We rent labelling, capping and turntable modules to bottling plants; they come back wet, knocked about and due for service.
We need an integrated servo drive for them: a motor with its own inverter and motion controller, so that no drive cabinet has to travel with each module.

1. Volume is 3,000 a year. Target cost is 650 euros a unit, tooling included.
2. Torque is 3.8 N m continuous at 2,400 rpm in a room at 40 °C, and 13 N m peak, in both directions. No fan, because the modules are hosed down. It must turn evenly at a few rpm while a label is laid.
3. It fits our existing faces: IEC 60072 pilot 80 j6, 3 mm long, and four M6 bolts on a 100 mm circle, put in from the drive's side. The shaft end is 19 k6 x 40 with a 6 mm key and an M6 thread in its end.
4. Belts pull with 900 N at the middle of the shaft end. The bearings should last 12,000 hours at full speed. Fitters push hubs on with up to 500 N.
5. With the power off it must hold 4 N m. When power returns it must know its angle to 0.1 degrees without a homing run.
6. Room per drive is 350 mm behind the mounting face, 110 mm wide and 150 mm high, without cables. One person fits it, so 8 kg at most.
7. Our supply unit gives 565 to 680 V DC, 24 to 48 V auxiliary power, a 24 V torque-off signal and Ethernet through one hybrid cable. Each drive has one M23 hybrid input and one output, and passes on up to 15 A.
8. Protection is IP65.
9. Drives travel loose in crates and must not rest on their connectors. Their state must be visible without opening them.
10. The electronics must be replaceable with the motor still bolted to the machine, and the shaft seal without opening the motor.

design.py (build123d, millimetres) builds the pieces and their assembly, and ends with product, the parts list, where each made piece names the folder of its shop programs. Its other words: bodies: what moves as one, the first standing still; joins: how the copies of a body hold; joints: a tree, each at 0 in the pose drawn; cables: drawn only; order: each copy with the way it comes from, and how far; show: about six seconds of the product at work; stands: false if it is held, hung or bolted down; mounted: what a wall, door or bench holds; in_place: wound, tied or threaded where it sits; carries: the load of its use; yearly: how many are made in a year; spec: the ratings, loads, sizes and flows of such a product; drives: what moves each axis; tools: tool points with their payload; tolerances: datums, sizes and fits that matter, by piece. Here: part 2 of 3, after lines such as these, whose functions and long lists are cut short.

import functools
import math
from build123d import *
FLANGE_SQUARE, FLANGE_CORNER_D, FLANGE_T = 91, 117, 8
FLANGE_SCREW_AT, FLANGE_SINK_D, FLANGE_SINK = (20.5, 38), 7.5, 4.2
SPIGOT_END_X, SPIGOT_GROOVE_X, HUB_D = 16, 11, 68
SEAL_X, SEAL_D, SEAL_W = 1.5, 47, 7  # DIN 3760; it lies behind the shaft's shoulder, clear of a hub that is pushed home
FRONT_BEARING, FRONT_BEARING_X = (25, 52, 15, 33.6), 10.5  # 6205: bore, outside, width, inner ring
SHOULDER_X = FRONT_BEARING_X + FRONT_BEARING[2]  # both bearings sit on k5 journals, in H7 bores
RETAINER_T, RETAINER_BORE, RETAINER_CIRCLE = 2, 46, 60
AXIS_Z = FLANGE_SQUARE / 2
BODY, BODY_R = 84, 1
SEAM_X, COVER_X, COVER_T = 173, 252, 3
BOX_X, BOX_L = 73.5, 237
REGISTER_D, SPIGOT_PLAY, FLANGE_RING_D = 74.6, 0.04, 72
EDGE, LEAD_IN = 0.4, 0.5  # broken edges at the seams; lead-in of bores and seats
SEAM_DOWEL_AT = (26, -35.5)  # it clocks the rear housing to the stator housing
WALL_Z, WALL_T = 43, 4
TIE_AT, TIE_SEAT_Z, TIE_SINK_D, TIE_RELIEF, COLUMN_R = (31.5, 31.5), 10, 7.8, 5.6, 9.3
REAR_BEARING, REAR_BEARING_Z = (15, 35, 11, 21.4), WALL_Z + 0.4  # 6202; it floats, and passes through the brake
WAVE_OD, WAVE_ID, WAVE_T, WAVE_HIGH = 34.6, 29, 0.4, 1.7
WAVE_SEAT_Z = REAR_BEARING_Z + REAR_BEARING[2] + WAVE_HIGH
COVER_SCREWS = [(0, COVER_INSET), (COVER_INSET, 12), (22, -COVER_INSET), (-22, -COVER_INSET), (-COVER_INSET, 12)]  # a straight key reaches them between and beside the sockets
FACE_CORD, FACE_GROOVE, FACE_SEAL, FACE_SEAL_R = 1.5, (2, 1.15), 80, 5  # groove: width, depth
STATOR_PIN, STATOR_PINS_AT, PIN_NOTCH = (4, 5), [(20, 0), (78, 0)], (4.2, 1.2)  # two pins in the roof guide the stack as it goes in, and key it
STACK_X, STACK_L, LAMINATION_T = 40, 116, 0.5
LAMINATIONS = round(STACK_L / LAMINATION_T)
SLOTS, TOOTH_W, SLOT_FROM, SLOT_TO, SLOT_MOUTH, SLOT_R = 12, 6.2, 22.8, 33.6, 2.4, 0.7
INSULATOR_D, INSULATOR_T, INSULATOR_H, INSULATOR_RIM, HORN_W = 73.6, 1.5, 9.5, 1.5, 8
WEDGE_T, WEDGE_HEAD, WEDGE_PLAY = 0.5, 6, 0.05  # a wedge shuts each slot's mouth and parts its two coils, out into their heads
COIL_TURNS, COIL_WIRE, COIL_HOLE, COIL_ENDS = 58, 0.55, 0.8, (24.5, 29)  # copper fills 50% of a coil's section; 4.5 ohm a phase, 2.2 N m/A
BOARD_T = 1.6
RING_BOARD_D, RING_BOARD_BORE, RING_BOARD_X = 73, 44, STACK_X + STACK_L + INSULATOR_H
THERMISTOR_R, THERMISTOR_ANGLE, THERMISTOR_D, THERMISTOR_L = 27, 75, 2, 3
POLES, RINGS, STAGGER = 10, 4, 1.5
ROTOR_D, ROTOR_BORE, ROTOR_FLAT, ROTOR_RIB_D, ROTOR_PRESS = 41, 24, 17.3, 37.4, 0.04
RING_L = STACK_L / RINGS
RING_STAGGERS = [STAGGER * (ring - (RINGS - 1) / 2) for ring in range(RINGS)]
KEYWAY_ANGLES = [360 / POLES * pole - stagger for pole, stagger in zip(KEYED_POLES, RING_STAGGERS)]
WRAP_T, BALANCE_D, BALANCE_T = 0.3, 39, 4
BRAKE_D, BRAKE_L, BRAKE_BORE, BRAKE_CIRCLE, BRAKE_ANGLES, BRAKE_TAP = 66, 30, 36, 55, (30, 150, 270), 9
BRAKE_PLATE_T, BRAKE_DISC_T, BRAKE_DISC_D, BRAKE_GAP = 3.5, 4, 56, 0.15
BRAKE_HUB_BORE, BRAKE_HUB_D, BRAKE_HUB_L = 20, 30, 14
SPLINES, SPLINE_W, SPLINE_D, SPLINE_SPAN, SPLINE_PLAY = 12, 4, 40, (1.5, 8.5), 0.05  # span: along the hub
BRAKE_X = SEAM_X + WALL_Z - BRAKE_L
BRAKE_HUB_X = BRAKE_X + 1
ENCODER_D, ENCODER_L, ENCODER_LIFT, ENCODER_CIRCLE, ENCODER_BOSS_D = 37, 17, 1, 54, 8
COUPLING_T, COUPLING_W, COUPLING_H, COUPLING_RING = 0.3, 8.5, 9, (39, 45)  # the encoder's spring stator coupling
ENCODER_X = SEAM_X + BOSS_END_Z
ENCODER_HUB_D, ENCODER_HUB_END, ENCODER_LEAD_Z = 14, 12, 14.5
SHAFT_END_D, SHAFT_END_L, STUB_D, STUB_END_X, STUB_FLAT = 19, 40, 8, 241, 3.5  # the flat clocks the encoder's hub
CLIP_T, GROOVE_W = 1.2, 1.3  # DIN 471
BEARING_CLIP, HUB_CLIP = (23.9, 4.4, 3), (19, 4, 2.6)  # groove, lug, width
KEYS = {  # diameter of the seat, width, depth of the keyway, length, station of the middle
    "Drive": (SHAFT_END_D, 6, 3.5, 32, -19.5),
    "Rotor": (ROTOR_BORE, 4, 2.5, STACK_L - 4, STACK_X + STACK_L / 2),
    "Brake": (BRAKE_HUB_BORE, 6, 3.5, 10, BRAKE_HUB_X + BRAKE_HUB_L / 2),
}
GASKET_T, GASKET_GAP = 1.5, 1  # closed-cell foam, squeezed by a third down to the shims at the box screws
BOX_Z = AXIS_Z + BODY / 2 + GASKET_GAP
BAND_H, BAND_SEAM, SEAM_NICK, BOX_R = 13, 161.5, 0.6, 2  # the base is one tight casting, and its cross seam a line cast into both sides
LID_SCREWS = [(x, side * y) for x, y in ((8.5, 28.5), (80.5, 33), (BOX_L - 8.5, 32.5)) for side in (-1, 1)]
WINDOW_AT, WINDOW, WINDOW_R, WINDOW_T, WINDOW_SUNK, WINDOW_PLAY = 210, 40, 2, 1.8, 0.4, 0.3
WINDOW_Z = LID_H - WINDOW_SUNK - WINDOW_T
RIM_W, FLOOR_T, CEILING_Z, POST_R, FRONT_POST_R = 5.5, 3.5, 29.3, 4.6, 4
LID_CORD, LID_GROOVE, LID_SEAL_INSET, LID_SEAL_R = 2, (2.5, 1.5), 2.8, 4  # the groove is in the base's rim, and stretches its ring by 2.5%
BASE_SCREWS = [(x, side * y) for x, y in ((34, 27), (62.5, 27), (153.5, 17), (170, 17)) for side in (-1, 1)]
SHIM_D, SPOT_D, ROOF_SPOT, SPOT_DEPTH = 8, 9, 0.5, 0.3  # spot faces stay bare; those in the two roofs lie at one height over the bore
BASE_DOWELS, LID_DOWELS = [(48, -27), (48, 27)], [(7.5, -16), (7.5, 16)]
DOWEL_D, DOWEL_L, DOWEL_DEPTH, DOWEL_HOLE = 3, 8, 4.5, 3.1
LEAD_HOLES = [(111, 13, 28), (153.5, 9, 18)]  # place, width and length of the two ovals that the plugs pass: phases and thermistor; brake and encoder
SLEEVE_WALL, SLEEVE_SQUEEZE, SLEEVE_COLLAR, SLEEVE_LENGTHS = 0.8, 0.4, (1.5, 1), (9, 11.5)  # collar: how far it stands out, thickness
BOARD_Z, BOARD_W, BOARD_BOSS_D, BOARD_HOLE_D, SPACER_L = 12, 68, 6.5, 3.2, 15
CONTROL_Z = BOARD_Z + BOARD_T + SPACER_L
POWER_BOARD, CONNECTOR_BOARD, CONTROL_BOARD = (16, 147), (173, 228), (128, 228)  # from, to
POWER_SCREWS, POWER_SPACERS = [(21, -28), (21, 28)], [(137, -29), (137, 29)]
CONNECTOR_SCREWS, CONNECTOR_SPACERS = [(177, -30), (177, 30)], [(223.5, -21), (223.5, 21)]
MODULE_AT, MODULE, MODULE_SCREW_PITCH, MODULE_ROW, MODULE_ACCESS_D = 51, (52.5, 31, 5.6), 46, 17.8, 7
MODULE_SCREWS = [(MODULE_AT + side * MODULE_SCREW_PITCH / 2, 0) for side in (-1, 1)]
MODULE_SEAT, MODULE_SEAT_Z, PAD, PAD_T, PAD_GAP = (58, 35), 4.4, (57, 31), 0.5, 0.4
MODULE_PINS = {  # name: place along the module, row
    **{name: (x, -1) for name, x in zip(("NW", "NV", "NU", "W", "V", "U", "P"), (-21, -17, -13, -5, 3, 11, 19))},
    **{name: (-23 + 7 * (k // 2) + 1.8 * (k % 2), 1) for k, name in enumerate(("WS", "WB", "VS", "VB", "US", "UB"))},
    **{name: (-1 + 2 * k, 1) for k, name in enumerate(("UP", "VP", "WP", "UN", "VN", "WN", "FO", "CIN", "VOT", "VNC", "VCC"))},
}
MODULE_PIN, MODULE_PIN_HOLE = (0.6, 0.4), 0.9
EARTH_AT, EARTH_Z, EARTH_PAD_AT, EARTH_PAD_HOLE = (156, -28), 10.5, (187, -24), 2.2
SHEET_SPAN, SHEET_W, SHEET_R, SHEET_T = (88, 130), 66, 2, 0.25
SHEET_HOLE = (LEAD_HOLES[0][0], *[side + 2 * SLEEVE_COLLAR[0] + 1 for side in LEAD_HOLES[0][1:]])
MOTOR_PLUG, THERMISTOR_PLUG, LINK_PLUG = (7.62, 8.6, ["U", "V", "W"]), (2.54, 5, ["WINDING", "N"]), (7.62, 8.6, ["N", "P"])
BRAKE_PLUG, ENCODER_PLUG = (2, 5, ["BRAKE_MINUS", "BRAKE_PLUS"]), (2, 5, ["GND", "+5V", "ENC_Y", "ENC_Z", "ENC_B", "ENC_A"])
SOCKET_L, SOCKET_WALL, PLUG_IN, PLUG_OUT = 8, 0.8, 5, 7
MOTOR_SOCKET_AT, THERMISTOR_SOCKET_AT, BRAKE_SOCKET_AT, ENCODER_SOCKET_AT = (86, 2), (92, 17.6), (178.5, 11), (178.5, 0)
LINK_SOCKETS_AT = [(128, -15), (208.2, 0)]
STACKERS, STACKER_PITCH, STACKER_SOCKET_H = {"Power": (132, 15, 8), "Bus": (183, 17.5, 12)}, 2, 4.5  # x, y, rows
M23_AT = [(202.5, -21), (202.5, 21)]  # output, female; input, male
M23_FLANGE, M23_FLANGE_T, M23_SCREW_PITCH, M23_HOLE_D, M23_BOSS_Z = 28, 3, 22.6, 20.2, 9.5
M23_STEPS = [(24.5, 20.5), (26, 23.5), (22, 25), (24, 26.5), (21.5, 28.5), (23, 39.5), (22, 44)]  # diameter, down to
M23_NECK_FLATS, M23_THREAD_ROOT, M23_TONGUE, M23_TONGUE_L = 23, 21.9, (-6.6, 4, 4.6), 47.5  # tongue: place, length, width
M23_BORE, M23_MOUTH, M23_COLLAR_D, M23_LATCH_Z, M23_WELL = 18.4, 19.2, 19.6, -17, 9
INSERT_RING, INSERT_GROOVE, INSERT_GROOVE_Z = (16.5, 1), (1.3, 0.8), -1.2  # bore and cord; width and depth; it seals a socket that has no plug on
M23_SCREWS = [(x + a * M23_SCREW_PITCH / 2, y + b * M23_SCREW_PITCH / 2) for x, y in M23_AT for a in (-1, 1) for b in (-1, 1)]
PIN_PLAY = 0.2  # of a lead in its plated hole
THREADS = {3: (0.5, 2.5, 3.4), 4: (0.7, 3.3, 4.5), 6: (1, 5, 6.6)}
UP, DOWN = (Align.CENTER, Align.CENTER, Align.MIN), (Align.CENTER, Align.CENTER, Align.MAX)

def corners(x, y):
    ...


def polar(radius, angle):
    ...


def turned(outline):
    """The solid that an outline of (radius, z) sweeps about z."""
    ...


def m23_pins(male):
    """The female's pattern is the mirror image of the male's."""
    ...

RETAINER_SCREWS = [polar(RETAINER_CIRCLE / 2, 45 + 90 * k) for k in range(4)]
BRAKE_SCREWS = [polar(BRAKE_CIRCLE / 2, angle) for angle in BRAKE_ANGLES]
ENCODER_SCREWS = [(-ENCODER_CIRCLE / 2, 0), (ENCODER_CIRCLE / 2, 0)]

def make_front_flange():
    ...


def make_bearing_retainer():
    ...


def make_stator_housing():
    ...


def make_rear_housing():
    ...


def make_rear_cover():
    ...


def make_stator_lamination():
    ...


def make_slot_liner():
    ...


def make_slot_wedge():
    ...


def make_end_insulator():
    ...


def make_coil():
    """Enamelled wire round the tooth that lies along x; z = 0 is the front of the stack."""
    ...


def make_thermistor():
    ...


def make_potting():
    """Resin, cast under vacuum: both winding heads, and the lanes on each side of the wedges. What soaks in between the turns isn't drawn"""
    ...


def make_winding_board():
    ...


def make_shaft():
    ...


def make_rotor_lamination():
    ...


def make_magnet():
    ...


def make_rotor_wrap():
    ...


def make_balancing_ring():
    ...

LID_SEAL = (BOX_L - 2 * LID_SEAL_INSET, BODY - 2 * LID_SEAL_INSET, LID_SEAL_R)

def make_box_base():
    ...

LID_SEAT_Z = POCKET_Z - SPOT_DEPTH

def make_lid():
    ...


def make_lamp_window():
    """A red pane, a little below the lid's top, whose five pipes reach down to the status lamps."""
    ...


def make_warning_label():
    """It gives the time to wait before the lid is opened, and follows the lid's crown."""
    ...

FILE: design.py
GASKET_SPAN = (0.6, COVER_X - BOX_X - 0.5)
GASKET_W = BODY - 1.6
GASKET_HOLES = [*[(x, y, SPOT_D) for x, y in BASE_SCREWS], *[(x, y, 3.5) for x, y in BASE_DOWELS]]
GASKET_OVALS = [(x, width + 1, length + 1) for x, width, length in LEAD_HOLES]


def make_box_gasket():
    """It seals the box to the motor, round every screw and lead."""
    with BuildPart() as gasket:
        with BuildSketch():
            with Locations((sum(GASKET_SPAN) / 2, 0)):
                RectangleRounded(GASKET_SPAN[1] - GASKET_SPAN[0], GASKET_W, BOX_R)
            for x, y, diameter in GASKET_HOLES:
                with Locations((x, y)):
                    Circle(diameter / 2, mode=Mode.SUBTRACT)
            for x, width, length in GASKET_OVALS:
                with Locations((x, 0)):
                    SlotOverall(length, width, rotation=90, mode=Mode.SUBTRACT)
        extrude(amount=GASKET_T)
    return gasket.part


def make_thermal_pad():
    with BuildPart() as pad:
        with BuildSketch():
            RectangleRounded(*PAD, SHEET_R)
            with GridLocations(MODULE_SCREW_PITCH, 0, 2, 1):
                Circle(THREADS[3][2] / 2, mode=Mode.SUBTRACT)
        extrude(amount=PAD_T)
    return pad.part


def make_insulating_sheet():
    with BuildPart() as sheet:
        with BuildSketch():
            with Locations((sum(SHEET_SPAN) / 2, 0)):
                RectangleRounded(SHEET_SPAN[1] - SHEET_SPAN[0], SHEET_W, SHEET_R)
            with Locations((SHEET_HOLE[0], 0)):
                SlotOverall(SHEET_HOLE[2], SHEET_HOLE[1], rotation=90, mode=Mode.SUBTRACT)
        extrude(amount=SHEET_T)
    return sheet.part


# ---------------------------------------------------------------- boards, in the box's x and y


def board_outline(span):
    """The corners of a board over that span, notched round the posts of the lid screws."""
    start, end = span
    half, clear = BOARD_W / 2, POST_R + 1.8
    side = [(start, half)]
    for x, y in LID_SCREWS[1::2]:
        if start < x < end:
            side += [(x - clear, half), (x - clear, y - clear), (x + clear, y - clear), (x + clear, half)]
        elif end < x < end + clear:
            side += [(x - clear, half), (x - clear, y - clear)]
    side += [(end, side[-1][1])]
    return [(x, -y) for x, y in side] + side[::-1]


def bare_board(span, holes, window=None):
    with BuildPart() as board:
        with BuildSketch() as plan:
            Polygon(*board_outline(span), align=None)
            if window:
                Polygon(*window, align=None, mode=Mode.SUBTRACT)
            fillet(plan.vertices(), 1)
            for x, y, diameter in holes:
                with Locations((x, y)):
                    Circle(diameter / 2, mode=Mode.SUBTRACT)
        extrude(amount=BOARD_T)
    return board.part


POWER_CUTOUTS = [(x, y, MODULE_ACCESS_D) for x, y in MODULE_SCREWS]
PLUG_WINDOW = [(LEAD_HOLES[0][0] + x, y) for x, y in corners(12, 5)]  # the motor's plugs pass through it


def make_power_board():
    pins = [(MODULE_AT + x, row * MODULE_ROW, MODULE_PIN_HOLE) for x, row in MODULE_PINS.values()]
    return bare_board(POWER_BOARD, [*[(x, y, BOARD_HOLE_D) for x, y in POWER_SCREWS + POWER_SPACERS], *POWER_CUTOUTS, *pins], PLUG_WINDOW)


def make_connector_board():
    pins = [(x + a, y + b, d + PIN_PLAY) for male, (x, y) in enumerate(M23_AT) for a, b, d in m23_pins(male).values()]
    return bare_board(CONNECTOR_BOARD, [*[(x, y, BOARD_HOLE_D) for x, y in CONNECTOR_SCREWS + CONNECTOR_SPACERS], *pins, (*EARTH_PAD_AT, EARTH_PAD_HOLE)])


def make_control_board():
    return bare_board(CONTROL_BOARD, [(x, y, BOARD_HOLE_D) for x, y in POWER_SPACERS + CONNECTOR_SPACERS])


# ---------------------------------------------------------------- bought units


def make_brake_body():
    """Counter plate, spacer sleeves and coil body; z = 0 is the front, and the rear face is tapped."""
    coil_from = BRAKE_PLATE_T + BRAKE_DISC_T + BRAKE_PLATE_T + BRAKE_GAP
    with BuildPart() as body:
        for low, high, bore in ((0, BRAKE_PLATE_T, SPLINE_D + 1), (coil_from, BRAKE_L, BRAKE_BORE)):
            add(turned([(bore / 2, low), (BRAKE_D / 2, low), (BRAKE_D / 2, high - 0.3), (BRAKE_D / 2 - 0.3, high), (bore / 2, high)]))
        with PolarLocations(BRAKE_D / 2 - 2.4, 3, start_angle=90):
            Cylinder(1.8, coil_from + 1, align=UP)
        with Locations(*[(x, y, BRAKE_L) for x, y in BRAKE_SCREWS]):
            Cylinder(2, BRAKE_TAP + 1, align=DOWN, mode=Mode.SUBTRACT)
    return body.part


def make_brake_armature():
    with BuildPart() as armature:
        with BuildSketch(Plane.XY.offset(BRAKE_PLATE_T + BRAKE_DISC_T)):
            Circle(BRAKE_D / 2 - 0.5)
            Circle((SPLINE_D + 1) / 2, mode=Mode.SUBTRACT)
            with PolarLocations(BRAKE_D / 2 - 2.4, 3, start_angle=90):
                Circle(2, mode=Mode.SUBTRACT)  # it slides on the sleeves
        extrude(amount=BRAKE_PLATE_T)
    return armature.part


def spline(play=0):
    with BuildSketch() as teeth:
        with PolarLocations(0, SPLINES // 2, angular_range=180):
            Rectangle(2 * SPLINE_D, SPLINE_W + play)
        Circle((SPLINE_D + play) / 2, mode=Mode.INTERSECT)
        Circle((BRAKE_BORE + play) / 2)
    return teeth.sketch


def make_brake_disc():
    """It slides on the hub's splines, between counter plate and armature."""
    with BuildPart() as disc:
        with BuildSketch(Plane.XY.offset(BRAKE_PLATE_T)):
            Circle(BRAKE_DISC_D / 2)
            add(spline(SPLINE_PLAY), mode=Mode.SUBTRACT)
        extrude(amount=BRAKE_DISC_T)
    return disc.part


def make_brake_hub():
    (low, high), key_w = SPLINE_SPAN, KEYS["Brake"][1]
    with BuildPart() as hub:
        with BuildSketch(Plane.XY.offset(low)):
            add(spline())
        extrude(amount=high - low)
        add(turned([(SPLINE_D / 2 + 0.5, high - 1.5), (SPLINE_D / 2 + 0.5, high), (BRAKE_BORE / 2 - 0.5, high)]), mode=Mode.SUBTRACT)  # lead-in for the disc
        Cylinder(BRAKE_HUB_D / 2, BRAKE_HUB_L, align=UP)
        Cylinder(BRAKE_HUB_BORE / 2, BRAKE_HUB_L, align=UP, mode=Mode.SUBTRACT)
        Box(key_w, BRAKE_HUB_BORE / 2 + 2.8, BRAKE_HUB_L, align=(Align.CENTER, Align.MIN, Align.MIN), mode=Mode.SUBTRACT)
    return hub.part


ENCODER_PADS = COUPLING_RING[0] - 1


def make_encoder_body():
    """It rides on its hub, clear of the housing; z = 0 is the seat of its coupling."""
    with BuildPart() as body:
        with Locations((0, 0, ENCODER_LIFT)):
            Cylinder(ENCODER_D / 2, ENCODER_L, align=UP)
            chamfer(body.edges().group_by(Axis.Z)[-1], 1)
            Box(COUPLING_W, ENCODER_PADS, 3, align=UP)  # the coupling is riveted to these two pads
            Cylinder(ENCODER_HUB_D / 2 + 0.3, ENCODER_L, align=UP, mode=Mode.SUBTRACT)
    return body.part


def make_encoder_coupling():
    """A spring ring with two legs to the housing and two, across them, to the encoder: stiff in torsion, it follows the shaft's growth and run-out."""
    inner, outer = COUPLING_RING
    with BuildPart() as coupling:
        with BuildSketch(Plane.XY.offset(COUPLING_H)):
            Circle(outer / 2)
            Rectangle(outer, COUPLING_W)
            Circle(inner / 2, mode=Mode.SUBTRACT)
            with GridLocations(0, ENCODER_PADS + 2, 1, 2):
                Rectangle(COUPLING_W, 2)
        extrude(amount=-COUPLING_T)
        with Locations((0, 0, COUPLING_H)):
            with GridLocations(outer - COUPLING_T, 0, 2, 1):
                Box(COUPLING_T, COUPLING_W, COUPLING_H, align=DOWN)
            with GridLocations(0, ENCODER_PADS + COUPLING_T, 1, 2):
                Box(COUPLING_W, COUPLING_T, COUPLING_H - ENCODER_LIFT, align=DOWN)
        with BuildSketch():
            SlotCenterToCenter(ENCODER_CIRCLE, COUPLING_W)
            Rectangle(outer, COUPLING_W, mode=Mode.SUBTRACT)
            with Locations(*ENCODER_SCREWS):
                Circle(THREADS[4][2] / 2, mode=Mode.SUBTRACT)
        extrude(amount=COUPLING_T)
    return coupling.part


def make_encoder_hub():
    start, stub_end = ENCODER_LIFT + 1, STUB_END_X - ENCODER_X
    with BuildPart() as hub:
        add(turned([
            (STUB_D / 2, start), (ENCODER_HUB_D / 2, start), (ENCODER_HUB_D / 2, ENCODER_HUB_END),
            (THREADS[4][2] / 2, ENCODER_HUB_END), (THREADS[4][2] / 2, stub_end), (STUB_D / 2, stub_end),
        ]))
        with Locations((0, STUB_FLAT + 0.02, start)):
            Box(STUB_D, 1, stub_end - start, align=(Align.CENTER, Align.MIN, Align.MIN))
    return hub.part


def make_power_module():
    """Six IGBTs with their gate drivers; z = 0 is the face that is cooled."""
    rise = BOARD_Z + BOARD_T + 1 - MODULE_SEAT_Z - PAD_GAP
    with BuildPart() as module:
        Box(*MODULE, align=UP)
        chamfer(module.edges().filter_by(Axis.Z), 1.5)
        with GridLocations(MODULE_SCREW_PITCH, 0, 2, 1):
            Cylinder(1.65, MODULE[2], align=UP, mode=Mode.SUBTRACT)
        for x, row in MODULE_PINS.values():
            with Locations((x, row * (MODULE_ROW - 1.4), 3)):
                Box(MODULE_PIN[0], 2.8, MODULE_PIN[1], align=UP)
            with Locations((x, row * MODULE_ROW, 3)):
                Box(*MODULE_PIN, rise - 3, align=UP)
    return module.part


M23_SEAL_D, M23_FACE = 22, 1 - M23_STEPS[-1][1]


@functools.cache
def make_m23_shell():
    """z = 0 is the face that bears on the base; the mouth points down. Its fine thread is drawn as rings"""
    outline, top = [(M23_MOUTH / 2, M23_LATCH_Z), (M23_BORE / 2, M23_LATCH_Z), (M23_BORE / 2, -1)], -1
    for diameter, down in M23_STEPS:
        if (diameter, down) == M23_STEPS[-2]:
            outline += [(d / 2, top - k - z) for k in range(round(down + top)) for d, z in ((M23_THREAD_ROOT, 0), (diameter, 0.4), (diameter, 0.6))] + [(M23_THREAD_ROOT / 2, -down)]
        else:
            outline += [(diameter / 2, top), (diameter / 2, -down)]
        top = -down
    with BuildPart() as shell:
        add(turned([*outline, (M23_MOUTH / 2, top)]))
        chamfer(shell.edges().group_by(Axis.Z)[0], EDGE)
        with PolarLocations(M23_NECK_FLATS / 2, 4):
            Box(2, M23_FLANGE, M23_STEPS[0][1], align=(Align.MIN, Align.CENTER, Align.MAX), mode=Mode.SUBTRACT)
        with Locations((0, 0, -M23_STEPS[-3][1])):
            with PolarLocations(M23_STEPS[-3][0] / 2 - 0.1, 3, start_angle=-90):  # the quick lock's gaps in the thread
                Box(2, M23_FLANGE, M23_STEPS[-1][1] - M23_STEPS[-3][1], align=(Align.MIN, Align.CENTER, Align.MAX), mode=Mode.SUBTRACT)
        with BuildSketch():
            RectangleRounded(M23_FLANGE, M23_FLANGE, 2.7)
            Circle(M23_BORE / 2, mode=Mode.SUBTRACT)
            with GridLocations(M23_SCREW_PITCH, M23_SCREW_PITCH, 2, 2):
                Circle(THREADS[3][2] / 2, mode=Mode.SUBTRACT)
        extrude(amount=-M23_FLANGE_T)
        add(turned([(0, 0), (M23_BORE / 2 + 0.3, 0), (M23_BORE / 2, -0.3), (0, -0.3)]), mode=Mode.SUBTRACT)
        groove = (M23_SEAL_D + FACE_CORD - FACE_GROOVE[0]) / 2
        add(turned([(groove, 0), (groove + FACE_GROOVE[0], 0), (groove + FACE_GROOVE[0], -FACE_GROOVE[1]), (groove, -FACE_GROOVE[1])]), mode=Mode.SUBTRACT)
    return shell.part


def make_m23_insert(male):
    """The carrier sheathes the contacts from the board down to their tips: the male's stand in wells, out of a finger's reach, and the female's in towers."""
    r, face, floor = M23_BORE / 2 - 0.05, M23_FACE if male else M23_FACE + M23_WELL, M23_FACE + M23_WELL
    barb_z, latch_t, latch_w, latch_l = M23_LATCH_Z - 0.05, 0.8, 3, 14
    with BuildPart() as insert:
        add(turned([(0, BOARD_Z), (M23_COLLAR_D / 2, BOARD_Z), (M23_COLLAR_D / 2, 0), (r, 0), (r, face + LEAD_IN), (r - LEAD_IN, face), (0, face)]))
        groove_r, groove_end = M23_BORE / 2 - INSERT_GROOVE[1], INSERT_GROOVE_Z - INSERT_GROOVE[0]
        add(turned([(groove_r, INSERT_GROOVE_Z), (M23_BORE / 2, INSERT_GROOVE_Z), (M23_BORE / 2, groove_end), (groove_r, groove_end)]), mode=Mode.SUBTRACT)
        with BuildPart(mode=Mode.PRIVATE) as latch:  # collar and latches take the plug's forces off the board
            with BuildSketch(Plane.XZ):
                Polygon((r - latch_t, barb_z + latch_l), (r - latch_t, barb_z - 2), (r - 0.2, barb_z - 2), (r + 0.4, barb_z), (r, barb_z), (r, barb_z + latch_l), align=None)
            revolve(axis=Axis.Z)
            Box(M23_BORE, latch_w, M23_TONGUE_L, align=(Align.MIN, Align.CENTER, Align.MAX), mode=Mode.INTERSECT)
        with Locations(*[Location((0, 0, 0), (0, 0, angle)) for angle in (0, 85, -85)]):
            with Locations((r - latch_t - 0.7, 0, barb_z + latch_l)):
                Box(3, latch_w + 1, latch_l + 2.5, align=(Align.MIN, Align.CENTER, Align.MAX), mode=Mode.SUBTRACT)
            add(latch.part)
        mode, more = (Mode.SUBTRACT, 0.2) if male else (Mode.ADD, 0)
        with BuildSketch(Plane.XY.offset(floor)):  # the tongue that holds the Ethernet contacts, or its pocket
            with Locations((M23_TONGUE[0], 0)):
                RectangleRounded(M23_TONGUE[1] + more, M23_TONGUE[2] + more, 1.5)
        extrude(amount=-M23_TONGUE_L - floor, mode=mode)
        for x, y, diameter in m23_pins(male).values():
            if x > M23_TONGUE[0] + M23_TONGUE[1] / 2:
                with Locations((x, y, floor)):
                    Cylinder((1.8 * diameter + more) / 2, M23_WELL, align=DOWN, mode=mode)
            with Locations((x, y, BOARD_Z)):
                Cylinder(diameter / 2, BOARD_Z + M23_TONGUE_L, align=DOWN, mode=Mode.SUBTRACT)
    return insert.part


def make_m23_contacts(male):
    top = BOARD_Z + BOARD_T + 1
    with BuildPart() as contacts:
        for x, y, diameter in m23_pins(male).values():
            with Locations((x, y, top)):
                Cylinder(diameter / 2, top - M23_FACE - 2, align=DOWN)
    return contacts.part


def plug_size(kind):
    """Pitch, width and height."""
    pitch, height, poles = kind
    return pitch, (len(poles) - 1) * pitch + min(pitch, 5) + 2, height


def make_socket(kind):
    """A shrouded header with a keyway; its pin row is at the origin, its mouth toward +x."""
    pitch, width, height = plug_size(kind)
    with BuildPart() as socket:
        with Locations((-1.5, 0, 0)):
            Box(SOCKET_L + 1.5, width, height, align=(Align.MIN, Align.CENTER, Align.MIN))
        with Locations((SOCKET_L, 0, height / 2)):
            Box(PLUG_IN, width - 2 * SOCKET_WALL, height - 2 * SOCKET_WALL, align=(Align.MAX, Align.CENTER, Align.CENTER), mode=Mode.SUBTRACT)
        with Locations((SOCKET_L, pitch / 2, height)):
            Box(PLUG_IN, 1.4, SOCKET_WALL, align=(Align.MAX, Align.CENTER, Align.MAX), mode=Mode.SUBTRACT)
    return socket.part


def make_plug(kind):
    pitch, width, height = plug_size(kind)
    with BuildPart() as plug:
        with Locations((SOCKET_L, 0, height / 2)):
            Box(PLUG_OUT, width, height - 0.6, align=(Align.MIN, Align.CENTER, Align.CENTER))
            Box(PLUG_IN, width - 2 * SOCKET_WALL, height - 2 * SOCKET_WALL, align=(Align.MAX, Align.CENTER, Align.CENTER))
        chamfer(plug.edges().group_by(Axis.X)[0], EDGE)
        with Locations((SOCKET_L, pitch / 2, height - 0.3)):
            Box(PLUG_IN - 1, 1.2, SOCKET_WALL, align=(Align.MAX, Align.CENTER, Align.MAX))  # its key
    return plug.part


def make_stacker_header(rows):
    body_h = SPACER_L - STACKER_SOCKET_H
    with BuildPart() as header:
        Box(2 * STACKER_PITCH, rows * STACKER_PITCH, body_h, align=UP)
        with Locations((0, 0, body_h)):
            with GridLocations(STACKER_PITCH, STACKER_PITCH, 2, rows):
                Box(0.5, 0.5, STACKER_SOCKET_H - 1, align=UP)
    return header.part


def make_stacker_socket(rows):
    with BuildPart() as socket:
        Box(2 * STACKER_PITCH, rows * STACKER_PITCH, STACKER_SOCKET_H, align=UP)
        with GridLocations(STACKER_PITCH, STACKER_PITCH, 2, rows):
            Box(0.5, 0.5, STACKER_SOCKET_H - 0.6, align=UP, mode=Mode.SUBTRACT)
            Wedge(1.5, LEAD_IN, 1.5, 0.5, 0.5, 1, 1, rotation=(90, 0, 0), align=(Align.CENTER, Align.MIN, Align.CENTER), mode=Mode.SUBTRACT)  # funnels find the pins
    return socket.part


# ---------------------------------------------------------------- standard parts

SCREW_HEADS = {  # standard, size: head diameter, height, key
    ("ISO4762", 3): (5.5, 3, 2.5), ("ISO4762", 4): (7, 4, 3), ("ISO7380", 3): (5.7, 1.65, 2), ("ISO7380", 4): (7.6, 2.2, 2.5),
}


def make_screw(standard, size, length):
    head_d, head_h, key = SCREW_HEADS[standard, size]
    with BuildPart() as screw:
        if standard == "ISO4762":
            Cylinder(head_d / 2, head_h, align=UP)
            chamfer(screw.edges().group_by(Axis.Z)[-1], size / 10)
        else:
            with BuildSketch(Plane.XZ):
                with BuildLine():
                    Polyline((0.62 * key, head_h), (0, head_h), (0, 0), (head_d / 2, 0), (head_d / 2, 0.15 * head_h))
                    RadiusArc((head_d / 2, 0.15 * head_h), (0.62 * key, head_h), -0.55 * head_d)
                make_face()
            revolve(axis=Axis.Z)
        Cylinder(size / 2, length, align=DOWN)
        chamfer(screw.edges().group_by(Axis.Z)[0], 0.11 * size)
        with BuildSketch(Plane.XY.offset(head_h)):
            RegularPolygon(key / 2, 6, major_radius=False)
        extrude(amount=-0.55 * head_h, mode=Mode.SUBTRACT)
    return screw.part


LID_SCREW_L = 35


def make_lid_screw():
    """ISO 14583 M4: a pan head with a six-lobed socket."""
    with BuildPart() as screw:
        with BuildSketch(Plane.XZ):
            with BuildLine():
                Polyline((2.2, 3.1), (0, 3.1), (0, -LID_SCREW_L), (1.55, -LID_SCREW_L), (2, 0.45 - LID_SCREW_L), (2, 0), (4, 0), (4, 1.3))
                RadiusArc((4, 1.3), (2.2, 3.1), -2.6)
            make_face()
        revolve(axis=Axis.Z)
        with BuildSketch(Plane.XY.offset(3.1)):
            Circle(1.95)
            with PolarLocations(2.2, 6):
                Circle(0.8, mode=Mode.SUBTRACT)
        extrude(amount=-1.5, mode=Mode.SUBTRACT)
    return screw.part


COVER_WASHER, LID_WASHER = (3.6, 7.5, 1), (4.9, 8.6, 1)  # bore, outside, thickness: bonded seals, whose steel ring takes the screw's load
BOX_SHIM, LOCK_WASHER = (4.1, SHIM_D, GASKET_GAP + ROOF_SPOT), (4.1, 7.6, 0.9)


def make_washer(sizes, split_by=0):
    bore, outside, thickness = sizes
    with BuildPart() as washer:
        Cylinder(outside / 2, thickness, align=UP)
        Cylinder(bore / 2, thickness, align=UP, mode=Mode.SUBTRACT)
        if split_by:
            Box(outside, split_by, thickness, align=(Align.MIN, Align.CENTER, Align.MIN), mode=Mode.SUBTRACT)
    return washer.part


def make_dowel(diameter, length):
    with BuildPart() as dowel:
        Cylinder(diameter / 2, length, align=UP)
        chamfer(dowel.edges().filter_by(GeomType.CIRCLE), diameter / 10)
    return dowel.part


def make_key(name):
    _, width, _, length, _ = KEYS[name]
    with BuildPart() as key:
        with BuildSketch():
            SlotOverall(length, width)
        extrude(amount=width)
        chamfer(key.edges().filter_by(Plane.XY), 0.3)
    return key.part


def make_circlip(sizes):
    inner, lug, width, gap = sizes[0] / 2, *sizes[1:], 3.6
    with BuildPart() as clip:
        with BuildSketch():
            with Locations((0, 0.2 * width)):
                Circle(inner + 0.8 * width)
            with GridLocations(gap + lug, 0, 2, 1):
                Rectangle(lug, inner + lug, align=(Align.CENTER, Align.MAX))
            Circle(inner + lug, mode=Mode.INTERSECT)
            Circle(inner, mode=Mode.SUBTRACT)
            Rectangle(gap, inner + 2 * lug, align=(Align.CENTER, Align.MAX), mode=Mode.SUBTRACT)
            with Locations((0, -inner - 1.3)):
                with GridLocations(gap + lug, 0, 2, 1):
                    Circle(1, mode=Mode.SUBTRACT)  # for the pliers
        extrude(amount=CLIP_T)
    return clip.part


def make_bearing_inner(bearing):
    bore, _, width, ring = bearing
    with BuildPart() as inner:
        Cylinder(ring / 2, width, align=UP)
        Cylinder(bore / 2, width, align=UP, mode=Mode.SUBTRACT)
    return inner.part


def make_bearing_outer(bearing):
    """The outer ring, with the balls and the two seals."""
    bore, outside, width, ring = bearing
    land, r = outside / 2 - (outside - bore) / 7, ring / 2 + 0.05
    with BuildPart() as outer:
        add(turned([(r, 0.3), (land, 0.3), (land, 0), (outside / 2, 0), (outside / 2, width), (land, width), (land, width - 0.3), (r, width - 0.3)]))
    return outer.part


def make_wave_washer():
    wave = (WAVE_HIGH - WAVE_T) / 2
    rim = lambda radius: Edge.make_spline([(*polar(radius, a), wave + wave * math.cos(math.radians(3 * a))) for a in range(0, 360, 10)], periodic=True)
    with BuildPart() as washer:
        extrude(Face.make_surface_from_curves(rim(WAVE_ID / 2), rim(WAVE_OD / 2)), amount=WAVE_T, dir=(0, 0, 1))
    return washer.part


def make_shaft_seal():
    """The closed side faces out, at z = 0; the lip is drawn as it sits on the shaft."""
    r, out, w = FRONT_BEARING[0] / 2, SEAL_D / 2, SEAL_W
    with BuildPart() as seal:
        add(turned([
            (r + 1, 0), (out - 0.3, 0), (out, 0.5), (out, w - 0.7), (out - 0.5, w), (out - 2, w), (out - 2, 2), (r + 3.2, 2),
            (r + 2.1, 3.2), (r + 2.1, 5.3), (r + 2.5, 5.6), (r + 2.1, 6.6), (r + 1.6, 6.6), (r, 5), (r + 1, 2),
        ]))
        with Locations((0, 0, 4.6)):
            Torus(r + 2.4, 0.5)  # garter spring
    return seal.part


def make_o_ring(bore, cord):
    with BuildPart() as ring:
        Torus((bore + cord) / 2, cord / 2)
    return ring.part


def make_cord_ring(length, width, radius, cord):
    """An O-ring as it lies in a groove round a rectangle."""
    with BuildPart() as ring:
        with BuildSketch(mode=Mode.PRIVATE) as plan:
            RectangleRounded(length, width, radius)
        with BuildSketch(Plane.XZ):
            with Locations((length / 2, 0)):
                Circle(cord / 2)
        sweep(path=plan.sketch.wire())
    return ring.part


def make_spacer():
    with BuildPart() as spacer:
        with BuildSketch():
            RegularPolygon(5.5 / 2, 6, major_radius=False, rotation=30)
        extrude(amount=SPACER_L)
        Cylinder(1.5, 6, align=DOWN)
        chamfer(spacer.edges().group_by(Axis.Z)[0], 0.3)
        with Locations((0, 0, SPACER_L)):
            Cylinder(1.5, 6, align=DOWN, mode=Mode.SUBTRACT)
    return spacer.part


def make_lead_sleeve(hole):
    """It lines a hole from the box down into the motor; its collar lies on z = 0."""
    _, width, length = LEAD_HOLES[hole]
    with BuildPart() as sleeve:
        for more, height in ((SLEEVE_SQUEEZE, -SLEEVE_LENGTHS[hole]), (2 * SLEEVE_COLLAR[0], SLEEVE_COLLAR[1])):
            with BuildSketch():
                SlotOverall(length + more, width + more, rotation=90)
                SlotOverall(*[side + SLEEVE_SQUEEZE - 2 * SLEEVE_WALL for side in (length, width)], rotation=90, mode=Mode.SUBTRACT)
            extrude(amount=height)
    return sleeve.part


LUG_T, LUG_REACH = 0.8, 11.8


def make_earth_lug():
    with BuildPart() as lug:
        with BuildSketch():
            Circle(4.25)
            Rectangle(7.6, 3.4, align=(Align.MIN, Align.CENTER))
            Circle(2.15, mode=Mode.SUBTRACT)
        extrude(amount=LUG_T)
        with BuildSketch(Plane.YZ.offset(7)):
            with Locations((0, 2)):
                Circle(2)
                Circle(2 - LUG_T, mode=Mode.SUBTRACT)
        extrude(amount=LUG_REACH - 7)
    return lug.part


# ---------------------------------------------------------------- places


def on_axis(station, turn=0):
    """z along the shaft toward the rear, y upward."""
    return Plane((station, 0, AXIS_Z), x_dir=(0, 1, 0), z_dir=(1, 0, 0)).location * Rot(0, 0, turn)


def in_box(x, y, z, turn=0):
    return Pos(BOX_X + x, y, BOX_Z + z) * Rot(0, 0, turn)


def point(place, x=0, y=0, z=0):
    return [round(v, 2) for v in (place * Pos(x, y, z)).position]


OVER = Rot(180, 0, 0)
BOARD_TOP, CONTROL_TOP = BOARD_Z + BOARD_T, CONTROL_Z + BOARD_T
MOTOR_SOCKET, THERMISTOR_SOCKET, BRAKE_SOCKET, ENCODER_SOCKET = [in_box(*at, BOARD_TOP, 180) for at in (MOTOR_SOCKET_AT, THERMISTOR_SOCKET_AT, BRAKE_SOCKET_AT, ENCODER_SOCKET_AT)]
LINK_SOCKETS = [in_box(*LINK_SOCKETS_AT[0], BOARD_TOP), in_box(*LINK_SOCKETS_AT[1], BOARD_TOP, 180)]
EARTH_LUG = in_box(*EARTH_AT, EARTH_Z)
RING_TURNS = [90 + stagger for stagger in RING_STAGGERS]
PACK, PACK_TURNS = LAMINATIONS // RINGS, [90 - angle for angle in KEYWAY_ANGLES]
SLOT_TURNS = [360 / SLOTS * (k + 0.5) for k in range(SLOTS)]
BOX_SCREW_Z = FLOOR_T - SPOT_DEPTH


def in_keyway(name):
    diameter, _, depth, _, middle = KEYS[name]
    return on_axis(middle) * Pos(0, diameter / 2 - depth, 0) * Rot(-90, 0, 0) * Rot(0, 0, 90)


if __name__ == "__main__":
    stator_lamination, rotor_lamination, magnet = make_stator_lamination(), make_rotor_lamination(), make_magnet()
    liner, wedge, insulator, coil, balancing_ring = make_slot_liner(), make_slot_wedge(), make_end_insulator(), make_coil(), make_balancing_ring()
    dowel, spacer, m23_shell = make_dowel(DOWEL_D, DOWEL_L), make_spacer(), make_m23_shell()
    face_ring, socket_ring, insert_ring = make_cord_ring(FACE_SEAL, FACE_SEAL, FACE_SEAL_R, FACE_CORD), make_o_ring(M23_SEAL_D, FACE_CORD), make_o_ring(*INSERT_RING)
    washer_m3, washer_m4, lock_washer = make_washer(COVER_WASHER), make_washer(LID_WASHER), make_washer(LOCK_WASHER, 0.4)
    shim, stator_pin = make_washer(BOX_SHIM), make_dowel(*STATOR_PIN)
    cap_m3x8, cap_m3x10 = make_screw("ISO4762", 3, 8), make_screw("ISO4762", 3, 10)
    cap_m4x6, cap_m4x10, cap_m4x12, cap_m4x20 = [make_screw("ISO4762", 4, length) for length in (6, 10, 12, 20)]
    button_m3x6, button_m3x8, button_m4x6, lid_screw = make_screw("ISO7380", 3, 6), make_screw("ISO7380", 3, 8), make_screw("ISO7380", 4, 6), make_lid_screw()
    link_socket, link_plug = make_socket(LINK_PLUG), make_plug(LINK_PLUG)
    (*power_stack, power_rows), (*bus_stack, bus_rows) = STACKERS.values()
    assembly = Compound(children=[
        on_axis(FLANGE_T) * make_stator_housing(),  # Stator housing-1
        *[on_axis(STACK_X + k * LAMINATION_T) * stator_lamination for k in range(LAMINATIONS)],  # Stator lamination
        *[on_axis(STACK_X - INSULATOR_T, turn) * liner for turn in SLOT_TURNS],  # Slot liner
        *[on_axis(STACK_X - WEDGE_HEAD, turn) * wedge for turn in SLOT_TURNS],  # Slot wedge
        on_axis(STACK_X) * OVER * insulator,  # End insulator-1
        on_axis(STACK_X + STACK_L) * insulator,  # End insulator-2
        *[on_axis(STACK_X, 360 / SLOTS * k) * coil for k in range(SLOTS)],  # Coil

        on_axis(RING_BOARD_X) * Pos(*polar(THERMISTOR_R, THERMISTOR_ANGLE)) * make_thermistor(),  # Thermistor-1
        on_axis(STACK_X) * make_potting(),  # Winding potting-1
        on_axis(RING_BOARD_X) * make_winding_board(),  # Winding board-1
        *[in_box(x, y, -GASKET_GAP - STATOR_PIN[1]) * stator_pin for x, y in STATOR_PINS_AT],  # Stator pin
        on_axis(SEAM_X - DOWEL_DEPTH) * Pos(*SEAM_DOWEL_AT) * dowel,  # Housing dowel-1
        on_axis(0) * make_shaft(),  # Shaft-1
        on_axis(STACK_X - BALANCE_T) * balancing_ring,  # Balancing ring-1
        on_axis(STACK_X + STACK_L) * balancing_ring,  # Balancing ring-2
        *[on_axis(STACK_X + k * LAMINATION_T, PACK_TURNS[k // PACK]) * rotor_lamination for k in range(LAMINATIONS)],  # Rotor lamination
        *[on_axis(STACK_X + RING_L * (ring + 0.5), turn + 360 / POLES * k) * Pos(ROTOR_FLAT, 0, 0) * magnet for ring, turn in enumerate(RING_TURNS) for k in range(POLES)],  # Magnet
        on_axis(STACK_X) * make_rotor_wrap(),  # Rotor wrap-1
        in_keyway("Drive") * make_key("Drive"),  # Drive key-1
        in_keyway("Rotor") * make_key("Rotor"),  # Rotor key-1
        in_keyway("Brake") * make_key("Brake"),  # Brake key-1
        on_axis(FRONT_BEARING_X - CLIP_T) * make_circlip(BEARING_CLIP),  # Bearing circlip-1
        on_axis(BRAKE_HUB_X + BRAKE_HUB_L) * make_circlip(HUB_CLIP),  # Circlip-1
        on_axis(0) * make_front_flange(),  # Front flange-1
        on_axis(SEAL_X) * make_shaft_seal(),  # Shaft seal-1
        on_axis(FRONT_BEARING_X) * make_bearing_inner(FRONT_BEARING),  # Front bearing inner ring-1
        on_axis(FRONT_BEARING_X) * make_bearing_outer(FRONT_BEARING),  # Front bearing outer ring-1
        on_axis(SHOULDER_X) * make_bearing_retainer(),  # Bearing retainer-1
        *[on_axis(SHOULDER_X + RETAINER_T) * Pos(x, y) * button_m3x8 for x, y in RETAINER_SCREWS],  # Retainer screw
        on_axis(SPIGOT_GROOVE_X + FACE_GROOVE[0] / 2) * make_o_ring(FLANGE_RING_D, FACE_CORD),  # Flange O-ring-1
        *[on_axis(FLANGE_SINK) * Pos(x, y) * OVER * cap_m4x12 for x, y in corners(*FLANGE_SCREW_AT)],  # Flange screw
        on_axis(BRAKE_X) * make_brake_body(),  # Brake body-1
        on_axis(BRAKE_X) * make_brake_armature(),  # Brake armature-1
        on_axis(BRAKE_X) * make_brake_disc(),  # Brake disc-1
        on_axis(BRAKE_HUB_X) * make_brake_hub(),  # Brake hub-1
        on_axis(SEAM_X + REAR_BEARING_Z) * make_bearing_inner(REAR_BEARING),  # Rear bearing inner ring-1
        on_axis(SEAM_X + REAR_BEARING_Z) * make_bearing_outer(REAR_BEARING),  # Rear bearing outer ring-1
        on_axis(SEAM_X + WAVE_SEAT_Z - WAVE_HIGH) * make_wave_washer(),  # Wave washer-1
        on_axis(SEAM_X) * make_rear_housing(),  # Rear housing-1
        on_axis(SEAM_X + FACE_GROOVE[1] / 2) * face_ring,  # Housing O-ring-1
        on_axis(COVER_X - FACE_GROOVE[1] / 2) * face_ring,  # Housing O-ring-2
        *[on_axis(SEAM_X + TIE_SEAT_Z) * Pos(x, y) * cap_m4x20 for x, y in corners(*TIE_AT)],  # Tie screw
        *[on_axis(SEAM_X + WALL_Z + WALL_T) * Pos(x, y) * cap_m4x12 for x, y in BRAKE_SCREWS],  # Brake screw
        on_axis(ENCODER_X) * make_encoder_body(),  # Encoder body-1
        on_axis(ENCODER_X) * make_encoder_coupling(),  # Encoder coupling-1
        on_axis(ENCODER_X) * make_encoder_hub(),  # Encoder hub-1
        on_axis(ENCODER_X + ENCODER_HUB_END) * cap_m4x10,  # Encoder hub screw-1
        *[on_axis(ENCODER_X + COUPLING_T) * Pos(x, y) * cap_m4x6 for x, y in ENCODER_SCREWS],  # Encoder screw
        on_axis(COVER_X) * make_rear_cover(),  # Rear cover-1
        *[on_axis(COVER_X + COVER_T) * Pos(x, y) * washer_m3 for x, y in COVER_SCREWS],  # Cover washer
        *[on_axis(COVER_X + COVER_T + COVER_WASHER[2]) * Pos(x, y) * cap_m3x10 for x, y in COVER_SCREWS],  # Cover screw
        *[in_box(x, y, -GASKET_GAP - DOWEL_DEPTH) * dowel for x, y in BASE_DOWELS],  # Roof dowel
        in_box(0, 0, -(GASKET_GAP + GASKET_T) / 2) * make_box_gasket(),  # Box gasket-1
        *[in_box(x, y, -BOX_SHIM[2]) * shim for x, y in BASE_SCREWS],  # Box shim
        in_box(0, 0, 0) * make_box_base(),  # Box base-1
        *[in_box(x, y, BOX_SCREW_Z) * lock_washer for x, y in BASE_SCREWS],  # Box washer
        *[in_box(x, y, BOX_SCREW_Z + LOCK_WASHER[2]) * cap_m4x12 for x, y in BASE_SCREWS],  # Box screw
        in_box(LEAD_HOLES[0][0], 0, FLOOR_T) * make_lead_sleeve(0),  # Motor lead grommet-1
        in_box(LEAD_HOLES[1][0], 0, FLOOR_T) * make_lead_sleeve(1),  # Encoder lead grommet-1
        *[in_box(x, y, -FACE_GROOVE[1] / 2) * socket_ring for x, y in M23_AT],  # Socket O-ring
        *[in_box(x, y, INSERT_GROOVE_Z - INSERT_GROOVE[0] / 2) * insert_ring for x, y in M23_AT],  # Insert O-ring
        in_box(*M23_AT[0], 0) * m23_shell,  # Output socket shell-1
        in_box(*M23_AT[0], 0) * make_m23_insert(False),  # Output socket insert-1
        in_box(*M23_AT[0], 0) * make_m23_contacts(False),  # Output socket contacts-1
        in_box(*M23_AT[1], 0) * m23_shell,  # Input socket shell-1
        in_box(*M23_AT[1], 0) * make_m23_insert(True),  # Input socket insert-1
        in_box(*M23_AT[1], 0) * make_m23_contacts(True),  # Input socket contacts-1
        *[in_box(x, y, -M23_FLANGE_T) * OVER * cap_m3x8 for x, y in M23_SCREWS],  # Socket screw
        in_box(0, 0, FLOOR_T) * make_insulating_sheet(),  # Insulating sheet-1
        in_box(MODULE_AT, 0, MODULE_SEAT_Z + (PAD_GAP - PAD_T) / 2) * make_thermal_pad(),  # Thermal pad-1
        in_box(MODULE_AT, 0, MODULE_SEAT_Z + PAD_GAP) * make_power_module(),  # Power module-1
        *[in_box(x, y, MODULE_SEAT_Z + PAD_GAP + MODULE[2]) * cap_m3x10 for x, y in MODULE_SCREWS],  # Module screw
        in_box(0, 0, BOARD_Z) * make_power_board(),  # Power board-1
        in_box(0, 0, BOARD_Z) * make_connector_board(),  # Connector board-1
        in_box(0, 0, CONTROL_Z) * make_control_board(),  # Control board-1
        *[in_box(x, y, BOARD_TOP) * spacer for x, y in POWER_SPACERS + CONNECTOR_SPACERS],  # Spacer
        *[in_box(x, y, BOARD_TOP) * button_m3x6 for x, y in POWER_SCREWS + CONNECTOR_SCREWS],  # Board screw
        *[in_box(x, y, CONTROL_TOP) * button_m3x6 for x, y in POWER_SPACERS + CONNECTOR_SPACERS],  # Board screw
        in_box(*power_stack, BOARD_TOP) * make_stacker_header(power_rows),  # Stacker header-1
        in_box(*power_stack, CONTROL_Z - STACKER_SOCKET_H) * make_stacker_socket(power_rows),  # Stacker socket-1
        in_box(*bus_stack, BOARD_TOP) * make_stacker_header(bus_rows),  # Bus header-1
        in_box(*bus_stack, CONTROL_Z - STACKER_SOCKET_H) * make_stacker_socket(bus_rows),  # Bus socket-1
        MOTOR_SOCKET * make_socket(MOTOR_PLUG),  # Motor socket-1
        MOTOR_SOCKET * make_plug(MOTOR_PLUG),  # Motor plug-1
        THERMISTOR_SOCKET * make_socket(THERMISTOR_PLUG),  # Thermistor socket-1
        THERMISTOR_SOCKET * make_plug(THERMISTOR_PLUG),  # Thermistor plug-1
        *[place * link_socket for place in LINK_SOCKETS],  # Link socket
        *[place * link_plug for place in LINK_SOCKETS],  # Link plug
        BRAKE_SOCKET * make_socket(BRAKE_PLUG),  # Brake socket-1
        BRAKE_SOCKET * make_plug(BRAKE_PLUG),  # Brake plug-1
        ENCODER_SOCKET * make_socket(ENCODER_PLUG),  # Encoder socket-1
        ENCODER_SOCKET * make_plug(ENCODER_PLUG),  # Encoder plug-1
        EARTH_LUG * make_earth_lug(),  # Earth lug-1
        EARTH_LUG * Pos(0, 0, LUG_T) * lock_washer,  # Earth washer-1
        EARTH_LUG * Pos(0, 0, LUG_T + LOCK_WASHER[2]) * button_m4x6,  # Earth screw-1
        *[in_box(x, y, BAND_H - DOWEL_DEPTH) * dowel for x, y in LID_DOWELS],  # Lid dowel
        in_box(0, 0, BAND_H) * make_lid(),  # Lid-1
        in_box(BOX_L / 2, 0, BAND_H - LID_GROOVE[1] / 2) * make_cord_ring(*LID_SEAL, LID_CORD),  # Lid O-ring-1
        in_box(WINDOW_AT, 0, BAND_H + WINDOW_Z) * make_lamp_window(),  # Lamp window-1
        in_box(0, 0, BAND_H) * make_warning_label(),  # Warning label-1
        *[in_box(x, y, BAND_H + LID_SEAT_Z) * washer_m4 for x, y in LID_SCREWS],  # Lid washer
        *[in_box(x, y, BAND_H + LID_SEAT_Z + LID_WASHER[2]) * lid_screw for x, y in LID_SCREWS],  # Lid screw
    ])


# ---------------------------------------------------------------- product


def copies(name, count, first=1):
    return [f"{name}-{k}" for k in range(first, first + count)]


def made(folder, material, finish):
    return {"folder": folder, "material": material, "finish": finish}


def bought(name, material, finish, grams, **more):
    return {"bought": name, "material": material, "finish": finish, "grams": grams, **more}


def fit(diameter, z, limits):
    return {"at": [0, -diameter / 2, z], "size": limits}


def thread(male, size, start, end):
    return {"male": male, "d": size, "pitch": THREADS[size][0], "from": start, "to": end}


def put(names, way, travel):
    return {"put": names if isinstance(names, list) else [names], "from": way, "travel": travel}


PEAK_TORQUE, RADIAL_LOAD = 13, 900  # N m, N
FRONT, REAR, ABOVE, BELOW = [-1, 0, 0], [1, 0, 0], [0, 0, 1], [0, 0, -1]
PAINT, BLACK_STEEL = "#2b2a30 paint", "blackened steel"
BRAKE = "spring-applied holding brake 5.3 N m, 24 V, 66 x 30, for a splined hub"
ENCODER = "absolute rotary encoder, 17 bit, serial, 5 V, 115 C, 37 x 17, blind hollow shaft 8 with flat, spring stator coupling"
M23_KINDS = {"Output": "female", "Input": "finger-proof male"}
M23_CARRIERS = {name: f"M23 hybrid contact carrier, {kind}, with solder pins, 850 V 20 A" for name, kind in M23_KINDS.items()}
STACKER_PAIRS = {name: f"board-to-board connector pair, 2 x {rows}, pitch 2, 15 high" for name, (*_, rows) in zip(("Stacker", "Bus"), STACKERS.values())}
PLUGS = {
    "Motor": "keyed connector pair, 3 poles, pitch 7.62, 1000 V 12 A",
    "Link": "keyed connector pair, 2 poles, pitch 7.62, 1000 V 12 A",
    "Thermistor": "keyed connector pair, 2 poles, pitch 2.54, 250 V 2 A",
    "Brake": "keyed connector pair, 2 poles, pitch 2, 100 V 2 A",
    "Encoder": "keyed connector pair, 6 poles, pitch 2, 100 V 2 A",
}
STATOR_STACK, ROTOR_STACK, MAGNETS = copies("Stator lamination", LAMINATIONS), copies("Rotor lamination", LAMINATIONS), copies("Magnet", RINGS * POLES)
LINERS, WEDGES, COILS = copies("Slot liner", SLOTS), copies("Slot wedge", SLOTS), copies("Coil", SLOTS)
GROMMETS, COVER_FIXINGS = ["Motor lead grommet-1", "Encoder lead grommet-1"], len(COVER_SCREWS)


def plug_end(socket, kind, *nets):
    """Where the lead for those poles enters the back of a plug, and its way in."""
    pitch, height, poles = kind
    across = pitch * (sum(poles.index(net) for net in nets) / len(nets) - (len(poles) - 1) / 2)
    start, inside = [point(Pos(0, across, 0) * socket, SOCKET_L + PLUG_OUT - depth, 0, height / 2) for depth in (0, 1)]
    return ["frame", start, [round(b - a) for a, b in zip(start, inside)]]


def by_shaft(station, y, z, way):
    return ["frame", point(on_axis(station), y, z), way]


def by_box(x, y, z, way):
    return ["frame", point(in_box(x, y, z)), way]


RING_BOARD_FACE, MOTOR_HOLE, ENCODER_HOLE = RING_BOARD_X + BOARD_T, LEAD_HOLES[0][0], LEAD_HOLES[1][0]
BEND, LOOP_Z = 7, 32  # the leads' usual radius; the height at which the motor's spare length lies over the power board
MOTOR_PLUG_X, THERMISTOR_PLUG_X = [x - SOCKET_L - PLUG_OUT for x, _ in (MOTOR_SOCKET_AT, THERMISTOR_SOCKET_AT)]
LOW_PLUG_Z = BOARD_TOP + BRAKE_PLUG[1] / 2

product = {
    "name": "Integrated servo drive, 3.8 N m",
    "yearly": 3000,
    "pieces": {
        "Front flange": made("front_flange", "aluminium 6061-T6", "aluminium"),
        "Bearing retainer": made("bearing_retainer", "structural steel S355", "zinc steel"),
        "Stator housing": made("stator_housing", "aluminium 6063-T6", PAINT),
        "Rear housing": made("rear_housing", "aluminium A380", PAINT),
        "Rear cover": made("rear_cover", "aluminium 5052-H32", PAINT),
        "Stator lamination": made("stator_lamination", "electrical steel M400-50A", "steel"),
        "Slot liner": made("slot_liner", "PPSU", "#d8b56a plastic"),
        "Slot wedge": made("slot_wedge", "PPSU", "#d8b56a plastic"),
        "End insulator": made("end_insulator", "PPS-GF40", "#d9d2bd plastic"),
        "Winding board": made("winding_board", "FR4", "green"),
        "Shaft": made("shaft", "steel C45", "bright steel"),
        "Rotor lamination": made("rotor_lamination", "electrical steel M400-50A", "steel"),
        "Balancing ring": made("balancing_ring", "brass C360", "brass"),
        "Box base": made("box_base", "aluminium A380", PAINT),
        "Lid": made("lid", "aluminium A380", PAINT),
        "Lamp window": made("lamp_window", "PC", "#d5463c plastic"),
        "Box gasket": made("box_gasket", "foam", "black rubber"),  # closed-cell silicone sponge
        "Thermal pad": made("thermal_pad", "silicone", "#8d98a6 rubber"),
        "Insulating sheet": made("insulating_sheet", "PET", "white plastic"),
        "Power board": made("power_board", "FR4", "green"),
        "Connector board": made("connector_board", "FR4", "green"),
        "Control board": made("control_board", "FR4", "green"),
        # Wire, resin and cord are bought as material; the maker winds and pours them in place
        "Coil": bought(f"enamelled copper wire {COIL_WIRE}, class H, inverter grade, wound to a coil of {COIL_TURNS} turns", "copper", "copper", 33),
        "Winding potting": bought("two-part epoxy potting resin, class H, cast under vacuum through the slots and round both winding heads", "epoxy resin", "#8a5a2b plastic", 65),
        "Rotor wrap": bought("aramid cord in epoxy, wound 0.3 thick", "aramid", "#c8a63c plastic", 6),
        "Thermistor": bought("winding thermistor KTY84 in an insulating sleeve, trips at 140 C", "glass", "black plastic", 0.1),
        "Magnet": bought("neodymium magnet N42UH, loaf, 28.8 x 10 x 3.2", "neodymium", "nickel", 6.4),
        **{f"{name} key": bought(f"parallel key DIN6885 A {width} x {width} x {length}, steel C45", "steel C45", "bright steel", grams) for (name, (_, width, _, length, _)), grams in zip(KEYS.items(), (8.7, 14, 2.5))},
        "Bearing circlip": bought("shaft circlip DIN 471 25 x 1.2, groove 23.9 x 1.3", "spring steel", "blackened spring steel", 1.9, flexible=True),
        "Circlip": bought("shaft circlip DIN 471 20 x 1.2, groove 19 x 1.3", "spring steel", "blackened spring steel", 1.3, flexible=True),
        "Shaft seal": bought("rotary shaft seal 25 x 47 x 7, type A, FKM", "rubber FKM", "#3a3a3a rubber", 17),
        "Front bearing inner ring": {"bought": "BEARING 6205"},
        "Front bearing outer ring": {"bought": "BEARING 6205"},
        "Rear bearing inner ring": {"bought": "BEARING 6202"},
        "Rear bearing outer ring": {"bought": "BEARING 6202"},
        "Wave washer": bought("wave spring washer for bearing 6202, 34.6 x 29 x 0.4, free height 3.2, 60 N as fitted", "spring steel", "bright steel", 0.9, flexible=True),
        "Brake body": bought(BRAKE, "mild steel S235", "zinc steel", 400, threads=[thread(False, 4, [x, y, BRAKE_L], [x, y, BRAKE_L - BRAKE_TAP - 1]) for x, y in BRAKE_SCREWS]),
        "Brake armature": bought(BRAKE, "mild steel S235", "nitrided grey steel", 55),
        "Brake disc": bought(BRAKE, "friction composite", "black linings", 12),
        "Brake hub": bought("splined hub for the holding brake, bore 20 with keyway", "steel C45", "blackened steel", 65),
        "Encoder body": bought(ENCODER, "aluminium", "aluminium", 35),
        "Encoder coupling": bought(ENCODER, "stainless steel 301", "stainless steel", 2, flexible=True),
        "Encoder hub": bought(ENCODER, "stainless steel 304", "bright steel", 10),
        "Power module": bought("IGBT power module, three-phase inverter with gate drivers, 1200 V 10 A", "epoxy resin", "black plastic", 21),
        **{f"{name} socket shell": bought("M23 flange housing, quick lock, for a latching contact carrier, IP67", "zinc", "nickel", 52) for name in M23_KINDS},
        **{f"{name} socket insert": bought(unit, "PA6-GF30 V0", "#b5332b plastic", 17) for name, unit in M23_CARRIERS.items()},
        **{f"{name} socket contacts": bought(unit, "brass C360", "gold", 8) for name, unit in M23_CARRIERS.items()},
        **{f"{name} {part}": bought(unit, "PA6-GF30 V0", finish, 3 if name in ("Motor", "Link") else 0.5) for name, unit in PLUGS.items() for part, finish in (("socket", "#e6e2d6 plastic"), ("plug", "#3f8f55 plastic"))},
        **{f"{name} {part}": bought(unit, "PBT-GF30 V0", "black plastic", grams) for name, unit in STACKER_PAIRS.items() for part, grams in (("header", 1.5), ("socket", 0.7))},
        "Motor lead grommet": bought("oval silicone sleeve grommet with a collar, for a hole 13 x 28, 10 long", "silicone", "#b5532f rubber", 0.8),
        "Encoder lead grommet": bought("oval silicone sleeve grommet with a collar, for a hole 9 x 18, 12.5 long", "silicone", "#b5532f rubber", 0.6),
        "Earth lug": bought("crimp ring terminal M4, bare, 1.5-2.5 mm2", "copper, tinned", "tin", 0.7),
        "Warning label": bought("self-adhesive polyester label 60 x 18, laminated: high voltage, wait 5 minutes after unplugging", "PET", "#e8c020 plastic", 0.3),
        "Spacer": bought("male-female hexagon standoff M3 x 15 + 6, 5.5 across flats, brass", "brass", "brass", 3.3,
                         threads=[thread(True, 3, [0, 0, 0], [0, 0, -6]), thread(False, 3, [0, 0, SPACER_L], [0, 0, SPACER_L - 6])]),
        "Flange O-ring": {"bought": "ORING 72x1.5"},
        "Socket O-ring": {"bought": "ORING 22x1.5"},
        "Insert O-ring": {"bought": "ORING 16.5x1"},
        "Housing O-ring": bought("O-ring 95 x 1.5, EPDM", "rubber EPDM", "black rubber", 0.7),
        "Lid O-ring": bought("O-ring 188 x 2, EPDM", "rubber EPDM", "black rubber", 2.3),
        "Stator pin": {"bought": "ISO2338 4x5"},
        **{f"{name} dowel": {"bought": "ISO2338 3x8"} for name in ("Housing", "Roof", "Lid")},
        "Box shim": bought("support ring 4 x 8 x 1.5, stainless", "stainless steel 304", "stainless steel", 0.4),  # between milled, unpainted faces: they earth the motor to the box
        **{f"{name} washer": bought("spring lock washer M4, DIN 127 B, 4.1 x 7.6 x 0.9", "zinc steel", "zinc steel", 0.19) for name in ("Box", "Earth")},
        "Cover washer": bought("bonded seal M3, 3.6 x 7.5 x 1, stainless ring with an EPDM lip", "stainless steel 304", BLACK_STEEL, 0.2),
        "Lid washer": bought("bonded seal M4, 4.9 x 8.6 x 1, stainless ring with an EPDM lip", "stainless steel 304", BLACK_STEEL, 0.25),  # on bare spot faces: they earth the lid
        "Flange screw": {"bought": "ISO4762 M4x12", "finish": BLACK_STEEL},
        "Lid screw": bought("hexalobular pan head screw ISO 14583 M4 x 35, A2", "stainless steel 304", BLACK_STEEL, 4, threads=[thread(True, 4, [0, 0, 0], [0, 0, -LID_SCREW_L])]),
        "Cover screw": {"bought": "ISO4762 M3x10", "material": "stainless steel 304", "finish": BLACK_STEEL},
        "Socket screw": {"bought": "ISO4762 M3x8", "material": "stainless steel 304", "finish": "stainless steel"},
        "Retainer screw": {"bought": "ISO7380 M3x8"},
        "Tie screw": {"bought": "ISO4762 M4x20"},
        "Brake screw": {"bought": "ISO4762 M4x12"},
        "Encoder hub screw": {"bought": "ISO4762 M4x10"},
        "Encoder screw": {"bought": "ISO4762 M4x6"},
        "Box screw": {"bought": "ISO4762 M4x12"},
